Subject: Mapping drone that needs no runway

Hello,

We survey quarries, farmland and river banks, often from a clearing among trees. Our fixed-wing aircraft need a landing strip, and our multicopters come home after half an hour. We want a fixed-wing drone that takes off and lands vertically on rough grass. We would buy 1,000 a year.

It carries our 600 g camera, looking straight down. The camera's body is 88 x 68 x 55 mm, with a lens 58 mm across and 32 mm long. It takes four M3 screws on 76 x 24 mm and a 12 V supply.

We survey at about 70 km/h. We need 1.87 hours of cruise on one 22.2 V pack, which is what our chargers take, at no more than 260 W. Take-off mass should be 6.5 kg with camera and battery. The aircraft works outdoors from -10 to 40 °C.

One person drives to site in an estate car. Taken apart, no piece may need more than 1.2 x 0.5 m of floor. Rigging must need no tools and take no more than ten minutes. Rigged, the span must stay under 2.4 m so that it can be carried along our tracks. We may add a parachute later, so please leave points to tie its lines to.

The airframe, without motors, electronics, battery and camera, should cost us no more than 1,000 euros.

Our maker is a packaging and plastics moulder with a small assembly bench. It runs a single grade of bead, 150 g a litre, and fills no wall under 3 mm. It has nobody for hand lay-up.

Regards,
Head of survey operations

## Design

**What the flight asks for**

- Energy: 260 W x 1.87 h = 486 Wh. A 22.2 V, 22 Ah pack holds 488 Wh and weighs 2.5 kg.
- Hover: I expect 7.8 kg, not 6.5 (decision 3), so each of four rotors lifts 7.8 x 9.81 / 4 = 19 N.
- Wing bending: in a 2 g turn each half lifts 77 N, centred about 0.33 m outboard of the root joint, or 25 N m.
- Transport: half a wing must fit 1.2 x 0.5 m.

**1. Four rotors to rise, one propeller to travel**

Tilting the front rotors would save the cruise drive, about 380 g. But a 16 x 6 inch lift propeller at 7,000 rpm advances only 0.152 x 117 = 17.8 m/s, and we survey at 19.4. A coarser pitch would spoil the hover, and the tilt pivots would carry full thrust. So the four lift rotors stay fixed, and a 15 x 10 inch propeller in the nose does the cruising. The price is about 725 g of lift drives carried idle.

The booms stand 424 mm from the centre line. Cruise and lift blades reach 190 and 203 mm, which leaves 31 mm between them sideways. The rotors' middle is at x = 398, close to 30% of the root chord at 406. The motors lean 3 degrees outward, which helps yaw.

**2. A propeller that reaches below the belly**

The cruise axis is 77 mm above the belly pad, so an upright blade reaches 113 mm below the ground line. Legs that tall would drag through the whole flight. A pusher on the tail cone would also strike, and its motor would sit far behind the balance point.

I park the propeller level instead. An absolute encoder reads the shaft, the controller holds the blades within 2 degrees, and a drive pin keeps the propeller clocked to the rotor. With about 7 degrees of total error, the lowest part of the blade, 140 mm out, is 77 - 17 - 16 = 44 mm above level ground. A propeller folded back by springs would need no power to clear, and is my fallback if parking proves unreliable.

**3. A skin this moulder can make**

Hand lay-up is ruled out by labour and by the 1,000 euros. Formed 1 mm plastic sheet would put about 1.1 kg on the wing alone; 3.4 mm of bead foam puts on about 0.5 kg. So the airframe is moulded foam, with a 5 mm fuselage wall, a 3.4 mm wing skin, where the moulder can fill 3 mm, and pockets between ribs.

The 150 g/l bead is the main weakness. I estimate 1.61 kg of foam; at 35 g/l it would be 0.38 kg.

**4. Carbon takes the bending, foam keeps the shape**

A 14 x 12 mm carbon tube runs to 800 mm from the centre line, with a 10 x 8 mm tube behind it. Across the root joint an 11.9 x 9 mm joiner carries the load: 25,000 N mm / 111 mm³ = 225 MPa, if it works alone. A load test must confirm it.

The boom, a 20 mm square tube, hangs from the spars by aluminium plates, so rotor thrust reaches the spars without relying on the wing's foam. The panels are split at the boom, which keeps the longest wing panel to 626 mm.

**5. Wings that push on, arms that fold**

Each wing slides on two joiners until two glass-filled nylon ribs meet; two sprung latches lock it. Power and signals mate in the same push. The rear sleeve is 1 mm oval, so spacing errors cannot bind the tubes. Eyes on the ribs are for the parachute's lines.

With straight arms the motor mounts span 770 mm, too wide for the car. The arms fold outward along the wing, which brings the packed width to about 395 mm. Detachable arms would pack too, but would add four power plugs to every rigging. Here the wires stay connected, and a coil in each arm gives 65 mm of slack where the fold takes 39.

Peak thrust pries at the joint with 34 N x 265 mm = 9 N m. I estimate 290 N at most on the swing bolt, against 500 N drawn by its wing nut by hand. The nut sits in a recess, so a slack nut still holds the bolt in.

**6. Drives with something left**

- Lift: hover takes about 0.7 x 19 / 34 = 0.39 N m; the motor gives 0.45 lasting and 0.7 peak. Peak current is 31 A on a 40 A controller.
- Cruise: 56 A peak on an 80 A controller, cooled through a slotted panel in the left wall.
- Ailerons: at 19.4 m/s, 230 Pa x 0.0168 m² x 0.045 m x 0.5 = 0.09 N m. The servo gives 0.12 N m lasting, and its 15 mm arm drives a longer horn. Elevators and rudder are smaller.

**7. Camera, pack and wires**

The camera sits on a plywood plate on four rubber bobbins, above a 70 mm window, and lifts out through the rear hatch. The pack enters through the front hatch. Its front stop slides, so the pack can sit 10 mm further forward and shift the balance by 2.5 x 10 / 7.8 = 3 mm.

One board feeds three motor branches: left wing, right wing and cruise. A wing draws 62 A at peak through 90 A contacts. The satellite receiver has its own cover in the rear back, away from the power wires.

**How the pieces are made, at 1,000 a year**

- Airframe shells and control surfaces: moulded bead foam. The body is parted on its centre plane, so its pockets open to the joint.
- Wing covers and spar strips: foam sheet cut on steel-rule dies.
- Ribs, tail rings, forks, collars and motor mounts: injection moulded PA6-GF30. Fold pivots are reamed afterwards.
- Latches and horns: PA6. Exposed panels: ASA, for sunlight.
- Trays, firewall and stops: laser-cut plywood. Hangers, firewall plate and lids: laser-cut 5052 aluminium. Neither needs a mould.
- Propeller adapter and nut: turned 6061. Pushrods: bent stainless wire. Power board: etched FR4.
- Bought: carbon tubes, motors, controllers, propellers, servos, hinges, plugs, fuses, avionics and battery.

**Assembly and service**

1. Glue cruise drive, tray, deck and tail sleeves into the right body half; close it with the left.
2. Bond sleeves and root ribs on master jigs, so that any wing fits any body.
3. Build the tail and push it home.
4. Frame each wing from boom, hangers and spars; lay the panels over it, wire it and close it from below.
5. Fit control surfaces, then the finished arms, and slide on the wings.
6. Screw in board and avionics tray through the rear hatch; load camera and battery; fit propellers last.

An arm unplugs at its fold. The avionics tray comes out after four screws.

**Check against the brief**

- Take-off mass 6.5 kg: missed, about 7.8 kg. In 35 g/l bead it would be about 6.56 kg. The foam parts must change to that bead, with load and landing tests of their own and a trial that its wider beads still fill the 3.4 mm skin, and 60 g must still come off elsewhere. The foam's middle lies about 170 mm behind the balance point, so shedding 1.23 kg of it moves the balance 1.23 x 170 / 6.56 = 32 mm forward. The pack already stands against its rear stop, so the wing or the equipment must be moved to match. Question to the buyer: may a second moulder supply them?
- 260 W and 1.87 h: missed. I expect 340 W and 488 / 340 = 1.4 h on the whole charge, or 1.06 h with three minutes of hover and 15% in reserve. The lighter bead misses 1.87 h too: at 70 km/h it cuts only the drag due to lift, by about 0.7 N x 19.4 m/s = 14 W at the propeller or some 20 W from the pack, which leaves 488 / 320 = 1.5 h even with no hover and no reserve. A larger pack cannot supply the rest: at 340 W it would hold 1.87 x 340 / 0.85 = 748 Wh before any hover and weigh 3.8 kg, which brings even the lighter aircraft back to 7.9 kg and that power, and the battery bay has no room for it. One landing to change packs gives 2 x 1.06 = 2.1 h, but still at 340 W: will the buyer accept both?
- 70 km/h: to be tested.
- Camera: met for size, screws and supply. The 58 mm lens passes the 70 mm window, the plate is drilled for M3 on 76 x 24 mm, and a 12 V 2 A rail feeds its 6 W. It looks straight down; a clear view to the corners of the picture is to be tested.
- 22.2 V pack: met.
- Span under 2.4 m: met, 2.10 m.
- Pieces within 1.2 x 0.5 m: met. The largest is a wing, 1,047 mm with its joiner and about 395 mm wide.
- Rigging without tools: met; latches, wing nuts and hatch bolts are all worked by hand. Ten minutes: to be tested.
- Vertical landing on rough grass: to be tested. Parking needs power and a sound controller; without them the aircraft still lands, but may break the propeller.
- Outdoors, -10 to 40 °C: to be tested, also in rain, which can reach the cruise controller through its slotted panel.
- Parachute points: present; their strength under opening shock is to be tested.
- 1,000 euros: not costed; the airframe's parts must be priced before release. Moulded foam, bought tubes and laser-cut plates serve it.

Two more trade-offs: lift blades must be turned along the arm by hand before folding, or they touch the wing. The motor feeds are fused, although a blown fuse would drop the aircraft, because without one a short there could start a fire. Each of the three branches has a 100 A fuse on the board. That is above the 62 A peak and the 2 x 40 = 80 A for which a branch's controllers are rated, so it opens only on a short, which would stop those motors anyway. I estimate 40 milliohm for the pack and the wires to the far end of an arm, so a short there draws 22.2 / 0.04 = 555 A. A short-circuit test must confirm that the fuse opens before the arm's thinner wires burn.

The lighter foam, the further 60 g saving and the move of the wing or equipment to restore the balance are not in the model below yet. I will not release it before the buyer has answered both questions and the model follows the answers.

design.py (build123d, millimetres) builds the pieces and their assembly, and ends with product, the parts list, where each made piece names the folder of its shop programs. Its other words: bodies: what moves as one, the first standing still; joins: how the copies of a body hold; joints: a tree, each at 0 in the pose drawn; stops: copies that meet at the end of a range; loops: pins that close a linkage; cables: drawn only; order: each copy with the way it comes from, and how far; show: about six seconds of the product at work; yearly: how many are made in a year; spec: the ratings, loads, sizes and flows of such a product; drives: what moves each axis; tools: tool points with their payload; balances: it walks, flies, swims or balances. Part 1 of 4:

FILE: design.py
"""4+1 quadplane mapping drone. x runs aft, the left wing points to -y, the belly pad stands on z = 0."""
import math
from bisect import bisect
from functools import cache
from itertools import accumulate

from build123d import *


# ---------------------------------------------------------------- the skin
DRAFT, FOAM_DRAFT = 1, 2
EDGE = 3.4  # trailing edges, the thinnest that the foam fills

# Fuselage and tail cone: x, half width, keel, crown, fullness above and below, height of the widest line
HULL = [(72, 32, 46, 110, 2.1, 2.1, 78), (95, 42, 40, 123, 2.3, 2.5, 80), (128, 53, 33, 138, 2.5, 3, 83), (170, 64, 25, 149, 2.6, 3.6, 86),
        (222, 72, 19, 156, 2.7, 4.2, 88), (255, 74, 9, 158, 2.8, 4.8, 89), (330, 76, 8, 160, 3, 5, 90), (450, 76, 8, 159, 3, 5, 90),
        (600, 70, 9, 154, 3, 5, 90), (690, 61, 27, 150, 3, 4.4, 92), (770, 51, 37, 146, 2.9, 3.8, 94), (871, 39, 50, 140, 2.8, 3.2, 97),
        (943, 35, 60, 136, 2.6, 2.8, 99), (1013, 32, 70, 130, 2.5, 2.6, 100), (1100, 27, 79, 122, 2.4, 2.4, 99), (1140, 20, 84, 112, 2.2, 2.2, 97),
        (1156, 10, 88, 102, 2, 2, 95)]
NOSE_X, RING_X, TAIL_X = HULL[0][0], 871, HULL[-1][0]

# Aerofoils: share of the chord, upper and lower side as shares of the thickness
WING_FOIL = [(0, 0.3, 0.3), (0.0125, 0.47, 0.15), (0.05, 0.68, 0.04), (0.1, 0.82, 0.005), (0.17, 0.94, 0), (0.3, 1, 0), (0.45, 0.94, 0),
             (0.6, 0.77, 0), (0.8, 0.42, 0), (1, 0, 0)]  # flat underside
TAIL_FOIL = [(c, t, -t) for c, t in ((0, 0), (0.0125, 0.16), (0.05, 0.3), (0.1, 0.39), (0.17, 0.46), (0.3, 0.5), (0.45, 0.47), (0.6, 0.38), (0.8, 0.21), (1, 0))]

# Flying surfaces: place along the span, leading edge, trailing edge, base, thickness, curl of the trailing edge
WING_Z, TAILPLANE_Z, HALF_SPAN = 111, 94, 1050
ROOT_Y, TAIL_ROOT_Y, RIB_DEPTH = 123, 45, 9
BOOM_Y, BOOM_Z = 424, 117
WING = [(ROOT_Y - RIB_DEPTH, 324, 598, WING_Z, 38, 0), (250, 324, 597, WING_Z, 38, 0), (BOOM_Y, 324, 590, WING_Z, 37, 0), (700, 323, 573, WING_Z, 35, 0),
        (930, 322, 556, WING_Z, 32, 0), (980, 325, 553, 111.3, 30, 0.5), (1010, 335, 552, 112.5, 26, 3), (1030, 353, 553, 114.5, 20, 5),
        (1043, 382, 556, 116.5, 13, 5), (HALF_SPAN, 430, 560, 118, 7, 4)]
WING_STUB = [(36, 290, 626, 102, 53, 8), (60, 303, 614, 105, 47, 5), (78, 316, 604, 109, 41, 2), (96, 322, 599, 110.5, 38.5, 0.5), WING[0]]
TAILPLANE = [(TAIL_ROOT_Y + RIB_DEPTH, 985, 1158, TAILPLANE_Z, 19, 0), (270, 1010, 1148, TAILPLANE_Z, 15, 0), (298, 1016, 1146, TAILPLANE_Z, 14, 0),
             (311, 1026, 1145, TAILPLANE_Z, 11, 0), (318, 1046, 1144, TAILPLANE_Z, 6, 0)]
FIN = [(112, 915, 1115, 0, 21, 0), (172, 932, 1112, 0, 19.5, 0), (268, 958, 1107, 0, 16.5, 0), (338, 977, 1104, 0, 14, 0), (354, 986, 1103, 0, 12, 0),
       (363, 1000, 1102, 0, 9, 0), (367, 1022, 1102, 0, 6, 0)]
# The blends of fin and tailplanes into the cone
BLENDED_FIN = [(FIN[0][0], 906, 1124, 0, 30, 0), (125, 909, 1120, 0, 28, 0), (137, 917, 1115, 0, 23, 0), (150, 925, 1113, 0, 20.3, 0), *FIN[1:]]
TAIL_STUB = [(-1, 968, 1158, TAILPLANE_Z, 25, 0), (18, 970, 1158, TAILPLANE_Z, 25, 0), (27, 976, 1158, TAILPLANE_Z, 23.5, 0), (TAIL_ROOT_Y - RIB_DEPTH, *TAILPLANE[0][1:])]

# ---------------------------------------------------------------- the airframe
GLUE, PLAY, SEAM, PLY = 0.1, 0.3, 0.4, 3  # play of a seat in foam and of one in a hard piece, gap round a hatch, plywood
HULL_WALL, WING_SKIN, COVER = 5, 3.4, 3
MAIN_SPAR = (384, 134, 14)  # x, z, diameter
REAR_SPAR = (512, 120, 10)
MAIN_SPAR_END, REAR_SPAR_END = 800, 534
SPAR_WEB, WING_STRIPS_Y = (3.4, 123), ((133, 411), (437, 799))  # the walls of the main spar's channel and how low they reach; the strips that close it
SLEEVE_SLOT, PIN_SLOT = 1, 0.6  # the rear sleeve is oval, and the tailplanes' pins stand in slots, so that no pitch can bind
TAIL_TUBE, TAIL_SLEEVE, TAIL_RODS_Z = 8, 84, (78, 120)
TAILPLANE_SPAR_X, TAILPLANE_SPAR_END, TAILPLANE_PINS_X = 1024, 176, (1084, 1098)
FIN_SPAR_X, FIN_SPAR_Z, FIN_STEP = 990, (80, 262), (962, 127)
STRIP_LENGTH = TAILPLANE_SPAR_END - TAILPLANE[0][0]
INNER_BAYS = [(142, 227, 571), (231, 316, 570), (320, 400, 567)]  # from y, to y, back to x
OUTER_BAYS = [(448, 541, 520), (545, 663, 510), (667, 724, 440), (728, 849, 503), (853, 975, 497)]
BAY_FRONT_X = 350
INNER_COVER = [(346, 132), (577, 132), (571, 404), (346, 404)]
OUTER_COVER = [(346, 444), (526, 444), (526, 545), (518, 560), (501, 979), (346, 979)]
PAD_X, PAD_HALF, PAD_Z = (246, 620), 52, 11
FRONT_HATCH = [(134, -90), (286, -90), (298, -46, 25), (330, -22, 10), (330, 22, 10), (298, 46, 25), (286, 90), (134, 90)]
FRONT_HATCH_X, FRONT_HATCH_Z = (134, 330), 120
REAR_HATCH_X, REAR_HATCH_HALF, REAR_HATCH_Z, LEDGE = (394, 654), 45, 134, 8
TONGUE, TONGUE_FLARE = (8, 14, 6), 2  # length, half width, height; the floor of the rear one's slot falls, so that its hatch can tilt
GNSS_COVER_X, GNSS_COVER_HALF, GNSS_COVER_Z = (733, 785), 30, 137
GNSS_BEAD = (0.6, 14, 1.2)  # depth, half width, height of its crest
GNSS, GNSS_X, GNSS_Z = (44, 13), 758, 123.5
CEILING_X, CEILING_Z, BRIDGE_Z = (372, 670), 123, 144.5
STRIKE, STRIKE_Z, HATCH_LATCH_Z = (12, 12), 152.8, 158.6  # length and half width
BULKHEADS_X = [(786, 800), (848, 862)]
STUB_POCKETS = [[(334, 117), (372, 116), (372, 142), (350, 138), (334, 129)], [(396, 116), (502, 116), (502, 132), (450, 141), (396, 143)], [(523, 116), (556, 116), (556, 121), (523, 129)]]
STUB_FLOOR_Y = 76
STIFFENER_X, STIFFENER_Y, STIFFENER_Z, STIFFENER_D = (235, 625), 61, 106, 4
HATCH_LATCH = (27, 7, 1.8)  # length, half width, thickness of its plate
BOLT_D, BOLT_Z, BOLT_REACH, BOLT_TRAVEL, BOLT_PEG_X = 3, -7.6, 3, 5.5, -9.5
GRILLE_X, GRILLE_Z, GRILLE_Y, GRILLE_SIZE, GRILLE_WALL = 286, 69, -77.5, (79, 45, 7.2), 1.6
GRILLE_SCREWS = [(x, y) for x in (-35.7, 35.7) for y in (-18.7, 18.7)]
ANTENNA_PLATE_X, ANTENNA_PLATE_HALF, ANTENNA_PLATE_Z = (338, 384), 54, (151.8, 161.2)
ANTENNAS = [(356, 159.4, 2.4), (836, 133.8, 8.5)]  # x, top of the socket's body, gap to the whip
ANTENNA_LENGTH, SMA_BODY, SMA_THREAD, SMA_NUT, ANTENNA_BACKING = 162, 8, 13, 2, (40, 24)
WHIP_PIN = (4, 15)  # diameter and height

# Quick releases
RIB_WALL, RIB_PLATE, RIB_LEAN, RING_PROUD = 1.4, 2, 0.12, 0.8
ROOT_LATCH_X, ROOT_EYE_X, TAIL_LATCH_X, RING_LATCH_Z = (367, 499), (395, 544), 1056, 97
ROOT_LUG_X, ROOT_LUG_D = 331, 6
LATCH_WIDTH, LATCH_DROP, LATCH_WINDOW, LATCH_FOOT, LATCH_BARB = 8, 8, 3.3, 21, 1.45
LATCH_SHOULDER, LATCH_LANCE = (1.5, 1.5, 2.2), (10, 1, 0.9)  # thickness, and reach above and below the foot; length, thickness and rise
LANCE_ROOM = LATCH_LANCE[2] + PLAY
WING_PLUG, WING_PLUG_AT = (30, 11), (445, 128)
WIRE_WINDOW = (36, 130.5)  # the wing feed's way through the wall: length, and height of its roof
BOOM_PLUG, BOOM_PLUG_X, BOOM_PINS = (16.5, 8.3, 18), 17, (3.5, 8)  # width, height and length of a half; its place beside the wires' channel; diameter and pitch of its contacts
TAIL_PLUG, TAIL_PLUG_X, RING_PLUG_Z, PLUG_LENGTH = (11, 6), 1040, 99, 16
PLUG_FLOAT, PLUG_NOSE, PLUG_SHELL = 0.6, 5, 0.8

# Booms, folds and motor mounts
BOOM, FOLD_X, ROTOR_X, CANT = 20, (308, 606), (43, 753), 3
FOLD_HALF, FOLD_WALL, FORK_LENGTH, COLLAR_LENGTH = 12.4, 3, 24, 28
FOLD_PIVOT, FOLD_LUG_R, FOLD_LUG, FOLD_RANGE = 18.2, 5.6, 4, 90
FOLD_PIN, FOLD_PIN_PLAY, DISC_SPRING, SPRING_GAP = 5, 0.05, (10, 5.2, 0.4, 0.7), 0.5  # outside, bore, thickness and free height; its fitted height
FORK_STOP, FORK_WEB = 3, 13.5  # the bar between a fork's lugs, and how far back its web reaches
LOCK_Z, EAR_HALF, EAR_GAP, COLLAR_EAR, FORK_EAR = 23.5, 6, 0.3, 9, (13.3, 7)  # the lock, on the inboard side; the fork's ear has a length and a height over the bolt
SWING_X, SWING_BOLT, SWING_EYE, SWING_RANGE = 6.5, (4, 25), (9, 5), 90  # its pin behind the joint face; diameter and length; diameter and width
LOCK_NUT, LOCK_WINGS = (8, 5.2), (20, 10.4, 1.6)  # DIN 315 M4: diameter and height of the boss; span, height and thickness of the wings
LOCK_SEAT, LOCK_PITCH, LOCK_TURNS = 2, 0.7, (5, 14)  # depth of the nut's seat; turns that free the bolt, and that take the nut off
SMALL_PILOT, SMALL_CLEAR = 1.75, 2.6  # tapping screw 2.2
HANGER, HANGER_HALF, HANGER_BOLTS_X, CRUSH_SLEEVE_D = 1.9, 11, (-6, 6), 5
GROMMET, ARM_PLUG = (13, 11.6, 15), (14, 16, 8, 3.6)  # outside, bore and flange; diameter, lengths of socket and plug, radius of the contacts
PLUG_HOOK, LEAD_GRIP, GRIP_Z = (1, 0.45, 1.6, 22), (18.2, 6), -2.3  # thickness, barb, ramp and degrees round the plug; diameter and length; the middle of its holes
MOUNT_HALF, MOUNT_Z, MOUNT_WALL, MOUNT_DECK, MOUNT_SEAT, MOUNT_END = (30, 22), (-12, 7), 2, 2.5, 32, 58
BELL_GAP = 2
CLAMP_X, CLAMP_Z, CLAMP_HALF, SLIT = (42, 53), -14.8, 4.6, 1.4
KEY = (10, 3)  # length and width of the keys that set an arm in its collar and a mount on its arm
LID, LID_SCREWS = 1.21, [(x, y) for x in (-24.7, 24.7) for y in (-16.7, 16.7)]
M3_CLEAR, LEAD_IN = 3.2, 0.5

# Motors: bell diameter, stator diameter, its height above the base, its length, teeth, length to the bell's face, bearing
LIFT_MOTOR = (56, 50, 7, 8, 24, 23, (4, 9, 4))
CRUISE_MOTOR = (49, 41, 12, 20, 12, 46, (5, 11, 5))
MOTOR_BASE = (38, 3.5)
LIFT_HOLES, CRUISE_HOLES, PROPELLER_HOLES, ADAPTER_HOLES = (12.5, 4, 45), (15, 4, 45), (6, 2, 90), (9.6, 4, 45)  # radius, count, first angle
THRUST_Z, FIREWALL_X, FIREWALL_D, MOTOR_BAY_D = 77, 104, 66, 54
FIREWALL_PLATE = (32, 1.9)
ADAPTER_FLANGE, ADAPTER_BOSS, ADAPTER_STUD, ADAPTER_THREAD, ADAPTER_PILOT = (26, 3), (12.5, 14), (6, 38), 25, (5, 5)  # diameter, height
DRIVE_PIN, DRIVE_PIN_R, DRIVE_HOLE = (1.5, 0.9, 18), 4.6, (1.8, 5)  # clocks the cruise propeller: diameter, bore and length; its place on the blades' line; its hole in the hub
SHAFT_TAIL, MAGNET_HUB, MAGNET = 8, (8, 12, 7.5), (6, 2.5)  # the cruise motor's shaft behind its foot; diameter, length and depth of the bore; diameter and thickness
ENCODER, ENCODER_CHIP, ENCODER_SOCKET, ENCODER_POST = (38, 16, 1.6), (5, 4.4, 1.1), (10.8, 4, 4.3), (5.5, 10)  # length, width and height of each; its standoffs' flats and length
NUT_D, NUT_BARREL, NUT_LENGTH, NUT_TIP, NUT_THREAD, NUT_DRILL, NUT_BAR = 13, 7, 23, 1, 11.5, 15, (2.5, 13.2)
# Blades: radius, chord, angle, thickness
LIFT_BLADE = [(6, 13, 8, 4.6), (22, 17, 18, 4.4), (40, 31, 24, 4.2), (58, 42, 22, 4), (85, 38, 16, 3.4), (120, 30, 12, 2.6), (160, 21, 9, 1.8), (190, 13, 8, 1.2), (203, 7, 7, 0.8)]
CRUISE_BLADE = [(6, 13, 25, 7), (25, 19, 42, 7), (45, 27, 40, 5), (70, 32, 30, 4), (100, 30, 22, 3.2), (140, 23, 16, 2.2), (175, 14, 13, 1.4), (190, 6, 12, 0.8)]
LIFT_HUB, CRUISE_HUB, WASHER = (20, 6), (20, 12), 1.6
ROTOR_ANGLES, CRUISE_ANGLE = (-6, 12, 6, 5), 4

# Control surfaces: the hinge line's ends (x, span), the horn's and the hinges' places along the span
AILERON = ((531, 562), (516, 936), 711, (617, 750, 886))
ELEVATOR = ((1118, 55), (1118, 262), 66, (100, 235))
RUDDER = ((1076, 134), (1076, 331), 197, (163, 230, 299))
HINGE_SINK, HINGE_GAP, END_GAP, BEVEL = 1.3, 0.5, 1, 27
HINGE_LEAF = (14, 2, 1)  # length, half width, half thickness
HORN_HOLE, HORN_PLATE_X, HORN_PLATE_Z, HORN_HALF = (8, -21.3), (2.5, 20), (0.4, 2), (16, 9)
SERVO_X, SERVO_Y, SERVO_HALF, SERVO_LUGS, SERVO_ARM = (-22, 7), (3, 31), 6.5, (-28, 13, 8, 10), 15
PUSHROD, PUSHROD_D, PUSHROD_Y, PUSHROD_BEND = 54, 1.6, (-3.6, 4.5), 2.6
PITOT_X, PITOT_Y, PITOT_Z, PITOT_D = (311, 371), -672, 120, 4
STATIC_AT, STATIC_D, STATIC_PORT = (495, -640), 4, 1  # the static tee, at 69% of the chord
AIRSPEED, AIRSPEED_AT, HOSES_X = (20, 16, 9), (420, -696), (387, 395)  # the sensor, and where its two hoses cross to it

# Equipment
TRAY_X, TRAY_Z, DECK_X, DECK_Z = (134, 512), 42, (520, 650), 58
TRAY_WINDOWS, DECK_WINDOWS = [(162, 205, 30), (225, 290, 38), (310, 361, 38), (381, 396, 42)], [(536, 569, 42), (584, 612, 42)]  # from x, to x, half width
BATTERY, BATTERY_X, STRAPS_X, STRAP = (212, 91, 64), 159, (215, 300), (20, 1.2)
STOP, STOP_TAB, STOP_X = (56, 8), (18, 10), BATTERY_X + BATTERY[0] + PLAY  # width and height; place and width of its tabs
SLIDER, SLIDER_X, SLIDER_TRAVEL, SLIDER_SLOT = (28, 44, 6), BATTERY_X - 2, (10, 6), 4.4  # the front stop; its face leaves the pack room to tilt out; its travel forward and aft
SLIDER_SCREWS, SLIDER_WASHER, TEE_NUT = [(SLIDER_X - 15, y) for y in (-15, 15)], (9, M3_CLEAR, 0.8), (4, 10, 1)  # diameters of barrel and flange, thickness of the flange
BATTERY_PLUG, BATTERY_PLUG_X, BATTERY_PINS_Y, PLUG_PAD = (25, 35, 17), 253, 8, (54, 40, 3)
CAMERA, CAMERA_X, LENS, WINDOW_D = (88, 68, 55), 451, (58, 32), 70
CAMERA_PLATE, DAMPERS, DAMPER, CAMERA_SCREWS = (107, 68), [(x, y) for x in (-48.5, 48.5) for y in (-28, 28)], (10, 10), [(x, y) for x in (-38, 38) for y in (-12, 12)]
BOARD, BOARD_RADIUS, BOARD_X, BOARD_HOLES = (100, 70, 1.6), 3, 574, [(x, y) for x in (-45.5, 2.5, 45.5) for y in (-30.5, 30.5)]
SPACER, STANDOFF_STUD, POST, POST_STUD = 6, 8, 25, 6
AVIONICS_X, AVIONICS_HALF, POST_HOLES = (571, 677), 34.5, BOARD_HOLES[2:]
# The board's heavy holes: plus, minus, diameter. The feeds are right wing, cruise and left wing
BATTERY_TERMINAL, FEED_TERMINALS = ((-11, 10), (-11, 24), 4.4), [((-33, y), (-44, y), 4.7) for y in (20, 0, -20)]
XT90 = (21, 10, 8, 28)  # length, width, height of the socket's base and of the pair
FEED_FUSE, FEED_FUSE_X = (10, 8, 5), -21  # between each feed's socket and the battery's terminals
SOCKETS_X, CHANNELS_Y = 45, (20, 0, -20)  # servo regulator, autopilot, camera
REGULATOR, REGULATOR_X = (17, 43, 7), 636
CRUISE_ESC, LIFT_ESC, LIFT_ESC_X, LEAD_HOLE_X, WIRE_HOLE_Z = (64, 14, 32), (40, 24, 8), 4, -22, 119.5
SWITCH_AT, SWITCH_BODY = (690, 49.5, 92), 12  # through the right wall
AUTOPILOT, AUTOPILOT_X, AUTOPILOT_PAD, AUTOPILOT_SOCKETS = (54, 40, 18), 600, 5, 6
RADIO, RADIO_AT, RECEIVER, RECEIVER_AT = (42, 26, 10), (654, 16), (34, 18, 8), (652, -18)
MAIN_D, FEED_D, BRANCH_D, BUNDLE_D, RAIL_D, LEAD_D, SIGNAL_D = 6.3, 4, 3, 3.2, 2.5, 2, 1.6  # 8, 12 and 16 AWG; then cables of several cores


# ---------------------------------------------------------------- plain shapes
def block(x0, x1, y0, y1, z0, z1):
    return Solid.make_box(abs(x1 - x0), abs(y1 - y0), abs(z1 - z0), Plane((min(x0, x1), min(y0, y1), min(z0, z1))))


def rod(a, b, d, end_d=None):
    """A cylinder or a cone from a to b."""
    run = Vector(b) - Vector(a)
    on = Plane(a, z_dir=run)
    return Solid.make_cone(d / 2, end_d / 2, run.length, on) if end_d else Solid.make_cylinder(d / 2, run.length, on)


def lead_in(mouth, inward, d):
    """The chamfer at the mouth of a bore."""
    return rod(Vector(mouth) - Vector(inward) * 0.1, Vector(mouth) + Vector(inward) * (LEAD_IN + 0.1), d + 2 * LEAD_IN + 0.2, d - 0.2)


def outline(corners, radius=0):
    """A flat face through corners (u, v), or (u, v, a radius of its own)."""
    edges, ends = [], []
    for before, here, after in zip([corners[-1], *corners], corners, [*corners[1:], corners[0]]):
        r, p = here[2] if len(here) > 2 else radius, Vector(*here[:2])
        a, b = (Vector(*before[:2]) - p).normalized(), (Vector(*after[:2]) - p).normalized()
        half = math.radians(a.get_angle(b)) / 2
        ends.append((p + a * (r / math.tan(half)), p + b * (r / math.tan(half))))
        edges.append(Edge.make_three_point_arc(ends[-1][0], p + (a + b).normalized() * (r / math.sin(half) - r), ends[-1][1]) if r else None)
    lines = [Edge.make_line(p[1], q[0]) if (p[1] - q[0]).length > 1e-4 else None for p, q in zip(ends, [*ends[1:], ends[0]])]
    face = Face(Wire([e for pair in zip(edges, lines) for e in pair if e]))
    return face if face.normal_at().Z > 0 else -face


def oblong(u0, u1, v0, v1, radius=0):
    return outline([(u0, v0), (u1, v0), (u1, v1), (u0, v1)], radius)


def oval(u, v, d, slot=0):
    """A circle, or one that is drawn out along u by the slot."""
    return oblong(u - (d + slot) / 2, u + (d + slot) / 2, v - d / 2, v + d / 2, d / 2) if slot else Face(Wire.make_circle(d / 2)).translate((u, v))


def prism(face, axis, a, b, draft=0):
    """A face of (x, y), (x, z) or (y, z) drawn along "z", "y" or "x" from a to b. It narrows toward b by the draft."""
    on, way = {"z": (Plane.XY.offset(a), (0, 0, 1)), "y": (Plane.XZ.offset(-a), (0, 1, 0)), "x": (Plane.YZ.offset(a), (1, 0, 0))}[axis]
    face, run = on * face, Vector(way) * (b - a)
    if not draft:
        return Solid.extrude(face, run)
    face = face if face.normal_at().dot(run) > 0 else -face
    if draft > 0:
        return Solid.extrude_taper(face, run, draft)
    wide = Face(face.outer_wire().offset_2d(run.length * math.tan(math.radians(-draft)), kind=Kind.INTERSECTION)).translate(run)
    return Solid.extrude_taper(wide if wide.normal_at().dot(run) < 0 else -wide, -run, -draft)


def both_ways(face, axis, half, draft=DRAFT):
    """A face drawn to both sides of a parting plane."""
    return [prism(face, axis, 0, side * half, draft) for side in (1, -1)]


def turned(profile):
    """The solid of revolution about z of a profile (radius, z)."""
    return Solid.revolve(Plane.XZ * outline(profile), 360, Axis.Z)


def other_hand(shape):
    return shape.mirror(Plane.XZ)


def round_about(radius, count, first=0):
    return [(radius * math.cos(a := math.radians(first + k * 360 / count)), radius * math.sin(a)) for k in range(count)]


# ---------------------------------------------------------------- lofted shapes
def row_at(rows, place):
    """The row at any place, on curves that pass through the given rows and never overshoot them."""
    steps = [b[0] - a[0] for a, b in zip(rows, rows[1:])]
    rates = [[(v - u) / h for u, v in zip(a, b)] for a, b, h in zip(rows, rows[1:], steps)]
    slopes = [rates[0], *([3 * (g + h) / ((2 * h + g) / p + (h + 2 * g) / q) if p * q > 0 else 0 for p, q in zip(a, b)]
                          for a, b, g, h in zip(rates, rates[1:], steps, steps[1:])), rates[-1]]
    k = min(max(bisect([r[0] for r in rows], place) - 1, 0), len(steps) - 1)
    t, h = (place - rows[k][0]) / steps[k], steps[k]
    return [(1 + 2 * t) * (1 - t) ** 2 * a + t * (1 - t) ** 2 * h * p + t * t * (3 - 2 * t) * b + t * t * (t - 1) * h * q
            for a, b, p, q in zip(rows[k], rows[k + 1], slopes[k], slopes[k + 1])]


def spread(a, b, count, crowd=1.0):
    """Places from a to b, which crowd toward b."""
    return [b - (b - a) * (1 - k / (count - 1)) ** crowd for k in range(count)]


def hull_row(x, wall=0.0):
    """The hull's row at x, a wall inside the skin."""
    here, ahead = row_at(HULL, x), row_at(HULL, x + 1)
    side, keel, crown = (wall * math.hypot(1, b - a) for a, b in zip(here[1:4], ahead[1:4]))
    return (x, here[1] - side, here[2] + keel, here[3] - crown, *here[4:])


def hull_width(x, z, wall=0.0):
    _, half, keel, crown, upper, lower, widest = hull_row(x, wall)
    reach, n = (crown - widest, upper) if z > widest else (widest - keel, lower)
    return half * (1 - (abs(z - widest) / reach) ** n) ** (1 / n)


def hull_wire(row):
    """The closed outline (y, z) of one row of the hull."""
    _, half, keel, crown, upper, lower, widest = row
    points = []
    for k in range(24):
        c, s = math.cos(k * math.pi / 12), math.sin(k * math.pi / 12)
        reach, n = (crown - widest, upper) if s > 0 else (widest - keel, lower)
        r = (abs(c) ** n + abs(s) ** n) ** (-1 / n)
        points.append((half * r * c, widest + reach * r * s))
    return Wire([Edge.make_spline(points, periodic=True, parameters=list(range(25)))])


@cache
def hull(x0, x1, wall=0.0, crowd=1.0):
    places = spread(x0, x1, max(round((x1 - x0) / 24), 4) + 8, crowd)
    return Solid.make_loft([Plane.YZ.offset(x) * hull_wire(hull_row(x, wall)) for x in places])


def foil_points(foil, row, kind=None):
    """(x, z) round an aerofoil: forward along its underside, then aft over its back."""
    _, lead, trail, base, thick, curl = row
    blunt = (1, 0) if (kind or foil) is WING_FOIL else (0.5, -0.5)
    sides = [[(lead + c * (trail - lead), base + thick * z[k] + (EDGE * blunt[k] + curl) * c ** 3 + (EDGE * blunt[k]) * 0.6 * c * c * (1 - c)) for c, *z in foil] for k in (1, 0)]
    return sides[0][:0:-1] + sides[1]


def foil_curve(foil, points):
    runs = [math.sqrt(c) for c, _, _ in foil]
    return Edge.make_spline(points, parameters=[1 - s for s in runs[:0:-1]] + [1 + s for s in runs])


def foil_wire(foil, points):
    return Wire([foil_curve(foil, points), Edge.make_line(points[-1], points[0])])


def foil_top(foil, rows, x, y):
    """The height of a flying surface's back."""
    return row_at(foil_points(foil, row_at(rows, y))[len(foil) - 1:], x)[1]


def flying_surface(foil, rows, places):
    return Solid.make_loft([Plane.XZ.offset(-y) * foil_wire(foil, foil_points(foil, row_at(rows, y))) for y in places])


INNER_PLACES = spread(ROOT_Y + RIB_DEPTH, BOOM_Y, 5)
OUTER_PLACES = spread(BOOM_Y, HALF_SPAN, 24, 2.1)
TAILPLANE_PLACES = spread(TAILPLANE[0][0], TAILPLANE[-1][0], 18, 2.1)
FIN_PLACES = [*spread(FIN[0][0], FIN[1][0], 6)[:-1], *spread(FIN[1][0], FIN[-1][0], 18, 2)]


@cache
def inner_wing_skin():
    return flying_surface(WING_FOIL, WING, INNER_PLACES)


@cache
def outer_wing_skin():
    return flying_surface(WING_FOIL, WING, OUTER_PLACES)


@cache
def tailplane_skin():
    return flying_surface(TAIL_FOIL, TAILPLANE, TAILPLANE_PLACES)


@cache
def fin_skin():
    """The fin lies flat: y runs up it, z points to the aircraft's left."""
    return flying_surface(TAIL_FOIL, BLENDED_FIN, FIN_PLACES)


@cache
def wing_stub():
    return flying_surface(WING_FOIL, WING_STUB, spread(WING_STUB[0][0], WING_STUB[-1][0], 7))


@cache
def tail_stub():
    return flying_surface(TAIL_FOIL, TAIL_STUB, spread(TAIL_STUB[0][0], TAIL_STUB[-1][0], 7))


# ---------------------------------------------------------------- control surfaces
class Control:
    """A hinged surface on the right wing, the right tailplane or the flat fin. Its frame stands on the hinge line at the horn:
    x aft, y along the hinge, z toward the hinged skin. The servo's case lies on the side `hand` of the horn."""

    def __init__(self, foil, rows, sizes, hand):
        *ends, horn, hinges = sizes
        a, b = (Vector(x, y, foil_top(foil, rows, x, y) - HINGE_SINK) for x, y in ends)
        axis, at = (b - a).normalized(), a + (b - a) * ((horn - a.Y) / (b.Y - a.Y))
        aft = axis.cross(Vector(0, 0, 1)).normalized()
        self.plane, self.hand = Plane(at, x_dir=aft, z_dir=aft.cross(axis)), hand
        self.ends, self.hinges = [(p - at).dot(axis) for p in (a, b)], [(y - horn) / axis.Y for y in hinges]
        self.slope = math.degrees(math.atan((foil_top(foil, rows, at.X, horn) - foil_top(foil, rows, at.X + 20, horn)) / 20))
        self.tilt = Rot(0, self.slope, 0)
        self.hole = (self.tilt * Pos(HORN_HOLE[0], 0, HORN_HOLE[1])).position
        self.servo = self.hole + Vector(-PUSHROD, 0, SERVO_ARM)

    def placed(self, shapes):
        return [self.plane * s for s in shapes]

    def hinge_slots(self):
        length, half, thick = HINGE_LEAF
        slot = prism(outline([(-length - GLUE, -thick), (-3, -thick), (-2, -2.2), (2, -2.2), (3, -thick), (length + GLUE, -thick), (length + GLUE, 6), (-length - GLUE, 6)]),
                     "y", -half - GLUE / 2, half + GLUE / 2)
        return self.placed([Pos(0, y, 0) * self.tilt * slot for y in self.hinges])

    def cove(self):
        """The room that the surface takes out of the fixed part."""
        return self.plane * block(-HINGE_GAP, 90, self.ends[0] - END_GAP - 0.2, self.ends[1] + END_GAP, -40, 20)

    def servo_pocket(self):
        """Open to the horn's side: case, lugs, the arm's swing, and a notch for the horn."""
        x, z, top, h = self.servo.X, self.servo.Z, self.servo.Z + SERVO_HALF, self.hand
        return self.placed([block(x + SERVO_X[0] - GLUE, x + SERVO_X[1] + GLUE, h * (SERVO_Y[0] - GLUE), h * (SERVO_Y[1] + GLUE), top, -40),
                            block(x + SERVO_LUGS[0] - GLUE, x + SERVO_LUGS[1] + GLUE, h * (SERVO_LUGS[2] - GLUE), h * (SERVO_LUGS[3] + GLUE), top, -40),
                            block(x - 12, x + 12, -h * 4.5, h * SERVO_Y[0], z + 5, -40), block(-8, 1, -2, 2, -5, -40)])

    def blank(self):
        """Holds the moving surface, with the bevel that lets it swing."""
        heel = HINGE_SINK - 3.4
        return self.plane * prism(outline([(HINGE_GAP, 20), (HINGE_GAP, heel), (HINGE_GAP + 30 * math.tan(math.radians(BEVEL)), heel - 30), (90, heel - 30), (90, 20)]), "y", *self.ends)

    def horn_seat(self, half):
        return self.placed([self.tilt * block(-2, HORN_PLATE_X[1] + GLUE, -half - GLUE, half + GLUE, HORN_PLATE_Z[0], 6),
                            self.tilt * block(-6, HORN_PLATE_X[1] - 1.9, -1.05, 1.05, 1, -30)])


aileron, elevator, rudder = Control(WING_FOIL, WING, AILERON, -1), Control(TAIL_FOIL, TAILPLANE, ELEVATOR, 1), Control(TAIL_FOIL, FIN, RUDDER, -1)


def surface(skin, control, horn_half):
    with BuildPart() as part:
        add(skin)
        add(control.blank(), mode=Mode.INTERSECT)
        add(control.hinge_slots(), mode=Mode.SUBTRACT)
        add(control.horn_seat(horn_half), mode=Mode.SUBTRACT)
    return part.part


def left_of(right):
    with BuildPart() as part:
        add(other_hand(right))
    return part.part


@cache
def make_right_aileron():
    return surface(outer_wing_skin(), aileron, HORN_HALF[0])


def make_left_aileron():
    return left_of(make_right_aileron())


@cache
def make_right_elevator():
    return surface(tailplane_skin(), elevator, HORN_HALF[1])


def make_left_elevator():
    return left_of(make_right_elevator())


def make_rudder():
    return surface(fin_skin(), rudder, HORN_HALF[0])


def horn(half):
    """The blade goes through the surface, and the plate is glued on its hinged skin."""
    with BuildPart() as part:
        add(both_ways(oblong(*HORN_PLATE_X, *HORN_PLATE_Z), "y", half, 0.6))
        root = HORN_PLATE_Z[0] + 0.5
        add(prism(outline([(4.5, root), (HORN_PLATE_X[1] - 2, root), (11.2, -24.5, 3), (4.5, -24.5, 3)]), "y", -1, 1))
        add(rod((HORN_HOLE[0], -2, HORN_HOLE[1]), (HORN_HOLE[0], 2, HORN_HOLE[1]), PUSHROD_D + 0.2), mode=Mode.SUBTRACT)
    return part.part


def make_horn():
    return horn(HORN_HALF[0])


def make_elevator_horn():
    return horn(HORN_HALF[1])


def make_pushrod():
    """Steel wire with both ends bent the same way; a keeper goes over each and snaps on the shaft."""
    shaft, tip = PUSHROD_Y
    with BuildPart() as part:
        with BuildLine() as path:
            FilletPolyline((0, tip), (0, shaft), (PUSHROD, shaft), (PUSHROD, tip), radius=PUSHROD_BEND)
        with BuildSketch(Plane.XZ.offset(-tip)):
            Circle(PUSHROD_D / 2)
        sweep(path=path.wire())
    return part.part


# ---------------------------------------------------------------- wing
def spar_groove(x, z, d, y0, y1):
    """A round-bottomed channel, open to the underside."""
    r = (d + GLUE) / 2
    return prism(outline([(x - r, z - 40), (x + r, z - 40), (x + r, z + r, r), (x - r, z + r, r)]), "y", y0, y1)


def spar_web():
    """The walls between which the main spar is glued from end to end."""
    (x, _, d), (wall, low) = MAIN_SPAR, SPAR_WEB
    half = d / 2 + wall
    return prism(outline([(x - half, low), (x + half, low), (x + half + 1, low + 30), (x - half - 1, low + 30)]), "y", ROOT_Y, MAIN_SPAR_END + 5)


def wing_bays(skin, bays):
    """Pockets between the ribs, which leave an even skin above them"""
    ceiling = skin.translate((0, 0, -WING_SKIN))
    return [ceiling & (prism(oblong(BAY_FRONT_X, x, y0, y1, 8), "z", WING_Z + 1, WING_Z + 40, FOAM_DRAFT) - spar_web()) for y0, y1, x in bays]


def cover_face(corners, gap=0.0):
    xs, ys = zip(*corners)
    middle = ((min(xs) + max(xs)) / 2, (min(ys) + max(ys)) / 2)
    return outline([(x + math.copysign(gap, middle[0] - x), y + math.copysign(gap, middle[1] - y)) for x, y in corners], 4 if gap else 0)


def boom_seat():
    """The channel for the boom, with room for its forks, hangers, bolts and wires."""
    half, top, wide = BOOM / 2 + GLUE / 2, BOOM_Z + BOOM / 2, FOLD_HALF + 0.3
    hanger = half + HANGER
    return [block(300, 620, BOOM_Y - half, BOOM_Y + half, 90, top), block(535, 620, BOOM_Y - half, BOOM_Y + half, 90, 160),
            block(300, FOLD_X[0] + FORK_LENGTH + 0.5, BOOM_Y - wide, BOOM_Y + wide, 90, 160), block(FOLD_X[1] - FORK_LENGTH - 0.5, 620, BOOM_Y - wide, BOOM_Y + wide, 90, 160),
            *[block(x - HANGER_HALF - GLUE, x + HANGER_HALF + GLUE, BOOM_Y + s * (half - 0.2), BOOM_Y + s * hanger, 90, 160) for x in (MAIN_SPAR[0], REAR_SPAR[0]) for s in (-1, 1)],
            block(MAIN_SPAR[0] - HANGER_HALF - GLUE, MAIN_SPAR[0] + HANGER_HALF + GLUE, BOOM_Y - 30, BOOM_Y + 30, 90, BOOM_Z + 4),
            block(WING_PLUG_AT[0] - 8, WING_PLUG_AT[0] + 8, 130, BOOM_Y + 30, 90, top + 0.5)]


def root_latch_z(x):
    return foil_top(WING_FOIL, WING, x, ROOT_Y)


def inner_wing_pockets():
    root, (x, z), (wide, high) = ROOT_Y + RIB_DEPTH, WING_PLUG_AT, (v + GLUE for v in BOOM_PLUG[:2])
    return [prism(cover_face(INNER_COVER).translate((0, -0.1)), "z", 90, WING_Z + COVER), *boom_seat(),
            spar_groove(*MAIN_SPAR, root - 1, BOOM_Y + 1), spar_groove(*REAR_SPAR, root - 1, BOOM_Y + 1),
            block(x - WING_PLUG[0] / 2 - 1, x + WING_PLUG[0] / 2 + 1, root - 1, root + 14, 90, z + WING_PLUG[1] / 2 + 1),
            *[block(x - LATCH_WIDTH / 2 - GLUE, x + LATCH_WIDTH / 2 + GLUE, root - 1, root + 14, 90, root_latch_z(x) - LATCH_DROP + LANCE_ROOM) for x in ROOT_LATCH_X],
            block(x - BOOM_PLUG_X - wide / 2, x + BOOM_PLUG_X + wide / 2, INNER_BAYS[1][1] - 2, INNER_BAYS[2][0] + 2, 90, WING_Z + COVER + high)]


@cache
def make_right_inner_wing():
    with BuildPart() as part:
        add(inner_wing_skin())
        add(wing_bays(inner_wing_skin(), INNER_BAYS), mode=Mode.SUBTRACT)
        add(inner_wing_pockets(), mode=Mode.SUBTRACT)
    return part.part


def make_left_inner_wing():
    return left_of(make_right_inner_wing())


def outer_wing_pockets():
    lead_way = block(425, 460, 677, 683, 90, WING_Z + 11)
    return [prism(cover_face(OUTER_COVER), "z", 90, WING_Z + COVER), *boom_seat(), spar_groove(*MAIN_SPAR, BOOM_Y - 1, MAIN_SPAR_END + 0.5),
            spar_groove(*REAR_SPAR, BOOM_Y - 1, REAR_SPAR_END + 0.5), *aileron.servo_pocket(), lead_way]


@cache
def make_right_outer_wing():
    with BuildPart() as part:
        add(outer_wing_skin())
        add(wing_bays(outer_wing_skin(), OUTER_BAYS), mode=Mode.SUBTRACT)
        add(outer_wing_pockets(), mode=Mode.SUBTRACT)
        add(aileron.cove(), mode=Mode.SUBTRACT)
        add(aileron.hinge_slots(), mode=Mode.SUBTRACT)
    return part.part


def pitot_bore():
    """The tube and its glue fill it, so that no air or rain gets into the bay."""
    return rod((PITOT_X[0] - 40, PITOT_Y, PITOT_Z), (BAY_FRONT_X + 7, PITOT_Y, PITOT_Z), PITOT_D + GLUE)


def make_left_outer_wing():
    with BuildPart() as part:
        add(other_hand(make_right_outer_wing()))
        add(pitot_bore(), mode=Mode.SUBTRACT)
        add(rod((*STATIC_AT, WING_Z + 10), (*STATIC_AT, WING_Z + 40), STATIC_D + GLUE), mode=Mode.SUBTRACT)
        add(block(MAIN_SPAR[0], HOSES_X[1] + 4, 2 - OUTER_BAYS[1][1], -2 - OUTER_BAYS[2][0], 90, SPAR_WEB[1] - 0.5), mode=Mode.SUBTRACT)  # the static hose's way through a rib
    return part.part


def make_inner_wing_cover():
    """Closes the bays and the channels from below; turned over, it fits the other wing."""
    with BuildPart() as part:
        add(prism(cover_face(INNER_COVER, 0.2), "z", 0, COVER))
    return part.part


def servo_window():
    at = (aileron.plane.location * Pos(aileron.servo)).position
    return oblong(at.X + SERVO_LUGS[0] - 2, at.X + SERVO_LUGS[1] + 2, at.Y - SERVO_Y[1] - 2, at.Y + 7, 3)


def make_outer_wing_cover():
    """The round hole takes the static tee in the left wing, and drains the right one"""
    with BuildPart() as part:
        add(prism(cover_face(OUTER_COVER, 0.2), "z", 0, COVER))
        add(prism(servo_window(), "z", -1, COVER + 1), mode=Mode.SUBTRACT)
        add(disc(STATIC_D + GLUE, -1, COVER + 1, STATIC_AT[0], -STATIC_AT[1]), mode=Mode.SUBTRACT)
    return part.part


def hanger(spar, bolts):
    """A plate each side of the boom hangs it from a spar; its top edge shows in the wing's back. The origin is on the boom's axis."""
    x, z, d = spar
    front, back = (foil_top(WING_FOIL, WING, x + s * HANGER_HALF, BOOM_Y) + 0.8 - BOOM_Z for s in (-1, 1))
    with BuildPart() as part:
        with BuildSketch():
            add(outline([(-HANGER_HALF, -BOOM / 2), (HANGER_HALF, -BOOM / 2), (HANGER_HALF, round(back, 1)), (-HANGER_HALF, round(front, 1))], 2))
            with Locations((0, z - BOOM_Z)):
                Circle(d / 2 + 0.2, mode=Mode.SUBTRACT)
            if bolts:
                with Locations(*[(u, 0) for u in bolts]):
                    Circle(1.7, mode=Mode.SUBTRACT)
        extrude(amount=HANGER)
    return part.part


def make_main_hanger():
    return hanger(MAIN_SPAR, HANGER_BOLTS_X)


def make_rear_hanger():
    return hanger(REAR_SPAR, ())


# ---------------------------------------------------------------- tail
def tailplane_pockets():
    root = TAILPLANE[0][0]
    return [spar_groove(TAILPLANE_SPAR_X, TAILPLANE_Z, TAIL_TUBE, root - 1, TAILPLANE_SPAR_END + GLUE), *elevator.servo_pocket(),
            *[block(TAIL_PLUG_X + x0, TAIL_PLUG_X + x1, root + y0, root + y1, 70, TAILPLANE_Z + 3.2) for x0, x1, y0, y1 in ((-6, 6, -1, 11), (-4, 4, 10, 43), (0, 14, 33, 43))],
            block(TAIL_LATCH_X - LATCH_WIDTH / 2 - GLUE, TAIL_LATCH_X + LATCH_WIDTH / 2 + GLUE, root - 1, root + 15.5, 70, TAILPLANE_Z + LATCH_WINDOW / 2 + LANCE_ROOM)]


@cache
def make_right_tailplane():
    with BuildPart() as part:
        add(tailplane_skin())
        add(tailplane_pockets(), mode=Mode.SUBTRACT)
        add(elevator.cove(), mode=Mode.SUBTRACT)
        add(elevator.hinge_slots(), mode=Mode.SUBTRACT)
    return part.part


def make_left_tailplane():
    return left_of(make_right_tailplane())


FIN_LEAD_X = FIN_SPAR_X + 11


def fin_pockets():
    return [spar_groove(FIN_SPAR_X, 0, TAIL_TUBE, FIN[0][0] - 1, FIN_SPAR_Z[1] + GLUE), *rudder.servo_pocket(), block(FIN_LEAD_X - 3, FIN_LEAD_X + 6, FIN[0][0] - 1, 176, -30, 0)]


@cache
def fin_root():
    """The fin's blank, stepped to clear the upper tail rod."""
    return fin_skin() - block(890, FIN_STEP[0], 100, FIN_STEP[1], -20, 20)


def make_fin():
    with BuildPart() as part:
        add(fin_root())
        add(fin_pockets(), mode=Mode.SUBTRACT)
        add(rudder.cove(), mode=Mode.SUBTRACT)
        add(rudder.hinge_slots(), mode=Mode.SUBTRACT)
    return part.part


def strip(width, length):
    with BuildPart() as part:
        with BuildSketch():
            RectangleRounded(width, length, 1)
        extrude(amount=COVER)
    return part.part


def make_spar_strip():
    """Closes the spar's channel in the tailplanes and the fin"""
    return strip(TAIL_TUBE, STRIP_LENGTH)


def make_inner_spar_strip():
    """Glued between the channel's walls under the main spar, on which it bears with the panel's lift"""
    return strip(MAIN_SPAR[2], WING_STRIPS_Y[0][1] - WING_STRIPS_Y[0][0])


def make_outer_spar_strip():
    return strip(MAIN_SPAR[2], WING_STRIPS_Y[1][1] - WING_STRIPS_Y[1][0])


CONE_PEGS = [(972, 77), (1100, 108)]
HULL_PEGS = [(793, 60), (793, 134), (372, 151)]


def pegs(places, d, length):
    return [rod((x, -1 if length > 0 else 1, z), (x, length, z), d, d - 0.4) for x, z in places]

def cone_pockets():
    """Open to the joint face: the wire room, the seats of the tubes, and room for the latches."""
    start, r = RING_X + RIB_DEPTH, TAIL_TUBE + GLUE
    room = outline([(start - 5, 86), (1085, 86), (1085, 105), (FIN_STEP[0], 105), (FIN_STEP[0] - 10, 112), (start - 5, 112)], 3)
    return [prism(room, "y", -0.5, 20, FOAM_DRAFT), prism(room, "y", -0.5, 40, FOAM_DRAFT) & hull(start + 9, TAILPLANE_SPAR_X - 12, HULL_WALL), block(start - 1, start + 14, -1, ring_half() - LATCH_DROP + LANCE_ROOM, RING_LATCH_Z - 5, RING_LATCH_Z + 5),
            *[rod((start - 1, 0, z), (RING_X + TAIL_SLEEVE + 1, 0, z), r) for z in TAIL_RODS_Z], rod((FIN_SPAR_X, 0, FIN_SPAR_Z[0]), (FIN_SPAR_X, 0, 114), r),
            block(FIN_LEAD_X - 3, FIN_LEAD_X + 6, -1, 7, 100, 114)]


def cone_windows():
    """Through the tailplane's stub."""
    return [rod((TAILPLANE_SPAR_X, 10, TAILPLANE_Z), (TAILPLANE_SPAR_X, 40, TAILPLANE_Z), TAIL_TUBE + GLUE),
            block(TAIL_PLUG_X - 7.5, TAIL_LATCH_X + 5, 10, 40, TAILPLANE_Z - 3.7, TAILPLANE_Z + 3.7)]


@cache
def cone_half():
    with BuildPart() as part:
        add(hull(RING_X + RIB_DEPTH, TAIL_X, 0, 1.5))
        add(tail_stub())
        add(block(800, 1200, 0, -60, 0, 200), mode=Mode.SUBTRACT)
        add(Plane.XZ * fin_root(), mode=Mode.SUBTRACT)
        add(cone_pockets(), mode=Mode.SUBTRACT)
        add(cone_windows(), mode=Mode.SUBTRACT)
    return part.part


def make_right_tail_cone():
    with BuildPart() as part:
        add(cone_half())
        add(pegs(CONE_PEGS, 6.2, 5), mode=Mode.SUBTRACT)
    return part.part


def make_left_tail_cone():
    with BuildPart() as part:
        add(other_hand(cone_half()))
        add(pegs(CONE_PEGS, 6, 4))
    return part.part


# ---------------------------------------------------------------- fuselage
def shelf(span, z, inset=0.0):
    """The outline of a shelf that reaches the walls at that height."""
    side = [(round(x), round(hull_width(x, z, HULL_WALL) + 0.5) - inset) for x in spread(*span, 8)]
    return outline([(x, -y) for x, y in side] + side[::-1])


def front_hatch_room(gap=0.0):
    corners = [(x + math.copysign(gap, 200 - x), *rest) for x, *rest in FRONT_HATCH]
    return prism(outline(corners), "z", FRONT_HATCH_Z, 180)


def rear_hatch_room(gap=0.0):
    return prism(oblong(REAR_HATCH_X[0] + gap, REAR_HATCH_X[1] - gap, gap - REAR_HATCH_HALF, REAR_HATCH_HALF - gap, 12), "z", REAR_HATCH_Z, 180)


def tongue(x, way, z):
    length, half, high = TONGUE
    return block(x - way * 3, x + way * length, -half, half, z, z + high)


def tongue_slot():
    x, z, (length, half, high) = REAR_HATCH_X[1], REAR_HATCH_Z, TONGUE
    end = x + length + 2 * GLUE
    return prism(outline([(x - 3, z), (x - 2, z), (end, z - TONGUE_FLARE), (end, z + high + GLUE), (x - 3, z + high + GLUE)]), "y", -half - GLUE, half + GLUE)


def gnss_cover_room(gap=0.0):
    return prism(oblong(GNSS_COVER_X[0] + gap, GNSS_COVER_X[1] - gap, gap - GNSS_COVER_HALF, GNSS_COVER_HALF - gap, 6), "z", GNSS_COVER_Z, 180)


def gnss_beads(more=0.0):
    """Along the cover's front and rear edges; their grooves are a little larger."""
    (deep, half, crest), z = GNSS_BEAD, GNSS_COVER_Z
    return [prism(outline([(x - s * 2, z), (x + s * (more - SEAM / 2), z), (x + s * (deep + more), z + crest), (x + s * (more - SEAM / 2), z + 2 * crest), (x - s * 2, z + 2 * crest)]), "y", -half - more, half + more)
            for x, s in zip(GNSS_COVER_X, (-1, 1))]


def strike_at(k):
    return FRONT_HATCH_X[1] if k == 0 else REAR_HATCH_X[0] - STRIKE[0]


def hull_bays():
    """The room inside, less the ceilings, the bulkheads, the longerons and the ledges of the shelves"""
    ledges = [block(span[0], span[1], -90, 90, z - 6, z) - prism(shelf((span[0] - 1, span[1] + 1), z, 6), "z", z - 7, z + 1) for span, z in ((TRAY_X, TRAY_Z), (DECK_X, DECK_Z))]
    solid = [block(*CEILING_X, -90, 90, CEILING_Z, 180), block(FRONT_HATCH_X[1], CEILING_X[0] + 1, -90, 90, BRIDGE_Z, 180), block(*BULKHEADS_X[0], -90, 90, 0, 180),
             block(100, FRONT_HATCH_X[0], -90, 90, FRONT_HATCH_Z + TONGUE[2] + GLUE, 180), block(PAD_X[0] - 20, PAD_X[1] + 20, -90, 90, 0, PAD_Z + HULL_WALL),
             block(STIFFENER_X[0] - 5, STIFFENER_X[1] + 5, STIFFENER_Y - 2, 90, STIFFENER_Z - 6, STIFFENER_Z + 6), *ledges,
             block(GNSS_COVER_X[0] - 4, BULKHEADS_X[0][0] + 1, -90, 90, GNSS_Z - 4, 180), block(BULKHEADS_X[0][1] - 1, BULKHEADS_X[1][0] + 1, -90, 90, ANTENNAS[1][1] - 3.5, 180)]
    return hull(FIREWALL_X + 12, BULKHEADS_X[1][0], HULL_WALL).cut(*solid)


def hull_pockets():
    """Open to the joint face."""
    end, axis = RING_X - RIB_DEPTH, lambda x: (x, 0, THRUST_Z)
    (whip_x, whip_z, _), (length, width) = ANTENNAS[1], ANTENNA_BACKING
    return [rod(axis(NOSE_X - 1), axis(FIREWALL_X + 14), MOTOR_BAY_D), rod(axis(FIREWALL_X - GLUE / 2), axis(FIREWALL_X + PLY + GLUE / 2), FIREWALL_D + GLUE),
            prism(shelf(TRAY_X, TRAY_Z), "z", TRAY_Z, TRAY_Z + PLY + GLUE), prism(shelf(DECK_X, DECK_Z), "z", DECK_Z, DECK_Z + PLY + GLUE),
            front_hatch_room(), rear_hatch_room(), tongue_slot(),
            prism(oblong(REAR_HATCH_X[0], REAR_HATCH_X[1] - LEDGE, LEDGE - REAR_HATCH_HALF, REAR_HATCH_HALF - LEDGE, 5), "z", CEILING_Z - 1, REAR_HATCH_Z + 1),
            *[block(strike_at(k), strike_at(k) + STRIKE[0], -1, STRIKE[1] + GLUE, STRIKE_Z, STRIKE_Z + PLY) for k in (0, 1)],
            *[hatch_latch_at(k) * block(-1, BOLT_REACH + 1.5, -4, 4, BRIDGE_Z - HATCH_LATCH_Z - 0.5, BOLT_Z + BOLT_D) for k in (0, 1)],
            rod((CAMERA_X, 0, 0), (CAMERA_X, 0, 30), WINDOW_D), *[rod((x, 0, z - 22), (x, 0, z + 5), 9 + GLUE) for x, z, _ in ANTENNAS[:1]],
            rod((whip_x, 0, whip_z - 5), (whip_x, 0, whip_z + 15), 9.6), block(whip_x - length / 2 - GLUE, whip_x + length / 2 + GLUE, -1, width / 2 + GLUE, whip_z, whip_z + PLY + GLUE),
            gnss_cover_room(), *gnss_beads(GLUE), rod((GNSS_X, 0, GNSS_Z), (GNSS_X, 0, GNSS_COVER_Z + 1), GNSS[0] + GLUE), block(GNSS_COVER_X[0] - 6, GNSS_X, -1, 6, GNSS_Z + 1, GNSS_Z + 9),
            *[rod((RING_X - TAIL_SLEEVE - 2, 0, z), (end + 1, 0, z), TAIL_TUBE + GLUE) for z in TAIL_RODS_Z],
            block(BULKHEADS_X[0][0] - 1, end + 1, -1, 20, 87, 111), block(BULKHEADS_X[1][0] - 1, end + 1, -1, ring_half() - 6.5, RING_LATCH_Z - 5, RING_LATCH_Z + 5),
            block(*STIFFENER_X, STIFFENER_Y - 4, STIFFENER_Y + STIFFENER_D / 2, STIFFENER_Z - STIFFENER_D / 2 - GLUE / 2, STIFFENER_Z + STIFFENER_D / 2 + GLUE / 2)]


def antenna_plate_section(wall, past=0.0):
    """The plate's arch, across the back."""
    half, (edge, crown) = ANTENNA_PLATE_HALF + past, ANTENNA_PLATE_Z
    under, over = [(-half, edge - 1.6), (0, crown - 1.6), (half, edge - 1.6)], [(-half, edge - 1.6 + wall), (0, crown - 1.6 + wall), (half, edge - 1.6 + wall)]
    return Face(Wire([Edge.make_three_point_arc(*under), Edge.make_line(under[2], over[2]), Edge.make_three_point_arc(*over[::-1]), Edge.make_line(over[0], under[0])]))


def wire_window():
    """A wing's feed is made on the bench, and goes in from outside with its XT90 plug first, straight through rib, stub and wall."""
    x, (length, roof) = WING_PLUG_AT[0], WIRE_WINDOW
    return block(x - length / 2, x + length / 2, REAR_HATCH_HALF - LEDGE - 1, STUB_FLOOR_Y - 4, STIFFENER_Z + 6, roof)


ROOT_BORES = [(*MAIN_SPAR, 0), (*REAR_SPAR, SLEEVE_SLOT)]


def hull_windows():
    """Through the wall and the wing's stub, or open to the outside."""
    root, x, (length, roof) = ROOT_Y - RIB_DEPTH, WING_PLUG_AT[0], WIRE_WINDOW
    return [*[prism(oval(x, z, d + GLUE, slot), "y", -1, root + 1) for x, z, d, slot in ROOT_BORES],
            *[prism(outline(corners, 2.5), "y", root + 1, STUB_FLOOR_Y, FOAM_DRAFT) for corners in STUB_POCKETS],
            wire_window(), block(x - length / 2, x + length / 2, STUB_FLOOR_Y - 5, STUB_FLOOR_Y + 14, STUB_POCKETS[1][0][1], roof),
            *[block(x - 5, x + 5, root - 7, root + 1, root_latch_z(x) - 12, root_latch_z(x) - 6) for x in ROOT_LATCH_X],
            prism(antenna_plate_section(12, GLUE), "x", ANTENNA_PLATE_X[0] - GLUE, ANTENNA_PLATE_X[1] + GLUE)]


@cache
def fuselage_half():
    with BuildPart() as part:
        add(hull(NOSE_X, RING_X - RIB_DEPTH))
        add(wing_stub())
        add([block(0, 900, 0, -90, 0, 200), block(0, 900, -90, 90, 0, PAD_Z)], mode=Mode.SUBTRACT)
        add(hull_bays(), mode=Mode.SUBTRACT)
        add(hull_pockets(), mode=Mode.SUBTRACT)
        add(hull_windows(), mode=Mode.SUBTRACT)
    return part.part


def make_right_fuselage():
    (x, y, z), half = SWITCH_AT, (SWITCH_BODY + GLUE) / 2
    with BuildPart() as part:
        add(fuselage_half())
        add(block(x - half, x + half, y, 70, z - half, z + half), mode=Mode.SUBTRACT)
        add(pegs(HULL_PEGS, 8.2, 6), mode=Mode.SUBTRACT)
    return part.part


def grille_seat():
    (length, high, deep), (long, _, tall) = GRILLE_SIZE, CRUISE_ESC
    return [prism(oblong(GRILLE_X - length / 2 - GLUE, GRILLE_X + length / 2 + GLUE, GRILLE_Z - high / 2 - GLUE, GRILLE_Z + high / 2 + GLUE, 4), "y", -90, GRILLE_Y + deep),
            block(GRILLE_X - long / 2 - 3, GRILLE_X + long / 2 + 3, -80, -50, GRILLE_Z - tall / 2, GRILLE_Z + tall / 2 + GLUE)]


def make_left_fuselage():
    length, high, _ = GRILLE_SIZE
    with BuildPart() as part:
        add(other_hand(fuselage_half()))
        add(block(GRILLE_X - length / 2 - 4, GRILLE_X + length / 2 + 4, -71.5, -62, TRAY_Z + PLY + GLUE, GRILLE_Z + high / 2 + 4))  # the frame that holds the controller
        add(grille_seat(), mode=Mode.SUBTRACT)
        add(pegs(HULL_PEGS, 8, 5))
    return part.part


def hatch_latch_at(k):
    return Pos(FRONT_HATCH_X[1], 0, HATCH_LATCH_Z) if k == 0 else Pos(REAR_HATCH_X[0], 0, HATCH_LATCH_Z) * Rot(0, 0, 180)


def hatch_latch_seat(k):
    length, half = HATCH_LATCH[0] + GLUE, HATCH_LATCH[1] + GLUE
    return [hatch_latch_at(k) * room for room in (block(-length, 1, -half, half, 0, 10), block(1.5 - length, 1, -BOLT_D - GLUE, BOLT_D + GLUE, -40, 10))]


def make_front_hatch():
    with BuildPart() as part:
        add(hull(NOSE_X, RING_X - RIB_DEPTH))
        add(front_hatch_room(SEAM), mode=Mode.INTERSECT)
        add(hull(FRONT_HATCH_X[0] + 9, FRONT_HATCH_X[1] + 9, HULL_WALL), mode=Mode.SUBTRACT)
        add(tongue(FRONT_HATCH_X[0], -1, FRONT_HATCH_Z))
        add(hatch_latch_seat(0), mode=Mode.SUBTRACT)
    return part.part


def rear_hatch_hollow():
    return prism(oblong(REAR_HATCH_X[0] + 8, REAR_HATCH_X[1] - 10, 9 - REAR_HATCH_HALF, REAR_HATCH_HALF - 9, 8), "z", REAR_HATCH_Z - 1, 165, FOAM_DRAFT)


def make_rear_hatch():
    with BuildPart() as part:
        add(hull(NOSE_X, RING_X - RIB_DEPTH))
        add(rear_hatch_room(SEAM), mode=Mode.INTERSECT)
        add(hull(REAR_HATCH_X[0], REAR_HATCH_X[1], HULL_WALL) & rear_hatch_hollow(), mode=Mode.SUBTRACT)
        add(tongue(REAR_HATCH_X[1], 1, REAR_HATCH_Z))
        add(hatch_latch_seat(1), mode=Mode.SUBTRACT)
    return part.part


def make_gnss_cover():
    """Snaps into the back by two foam beads: a catch of steel or a magnet would upset the compass under it."""
    with BuildPart() as part:
        add(hull(NOSE_X, RING_X - RIB_DEPTH))
        add(gnss_cover_room(SEAM / 2), mode=Mode.INTERSECT)
        add(gnss_beads())
    return part.part


def pad_hollows():
    spans = ((PAD_X[0] + 20, CAMERA_X - 45), (CAMERA_X + 45, PAD_X[1] - 20))
    return [prism(oblong(*span, side * 4, side * (PAD_HALF - 10), 6), "z", PAD_Z + 1, 5, FOAM_DRAFT) for span in spans for side in (-1, 1)]
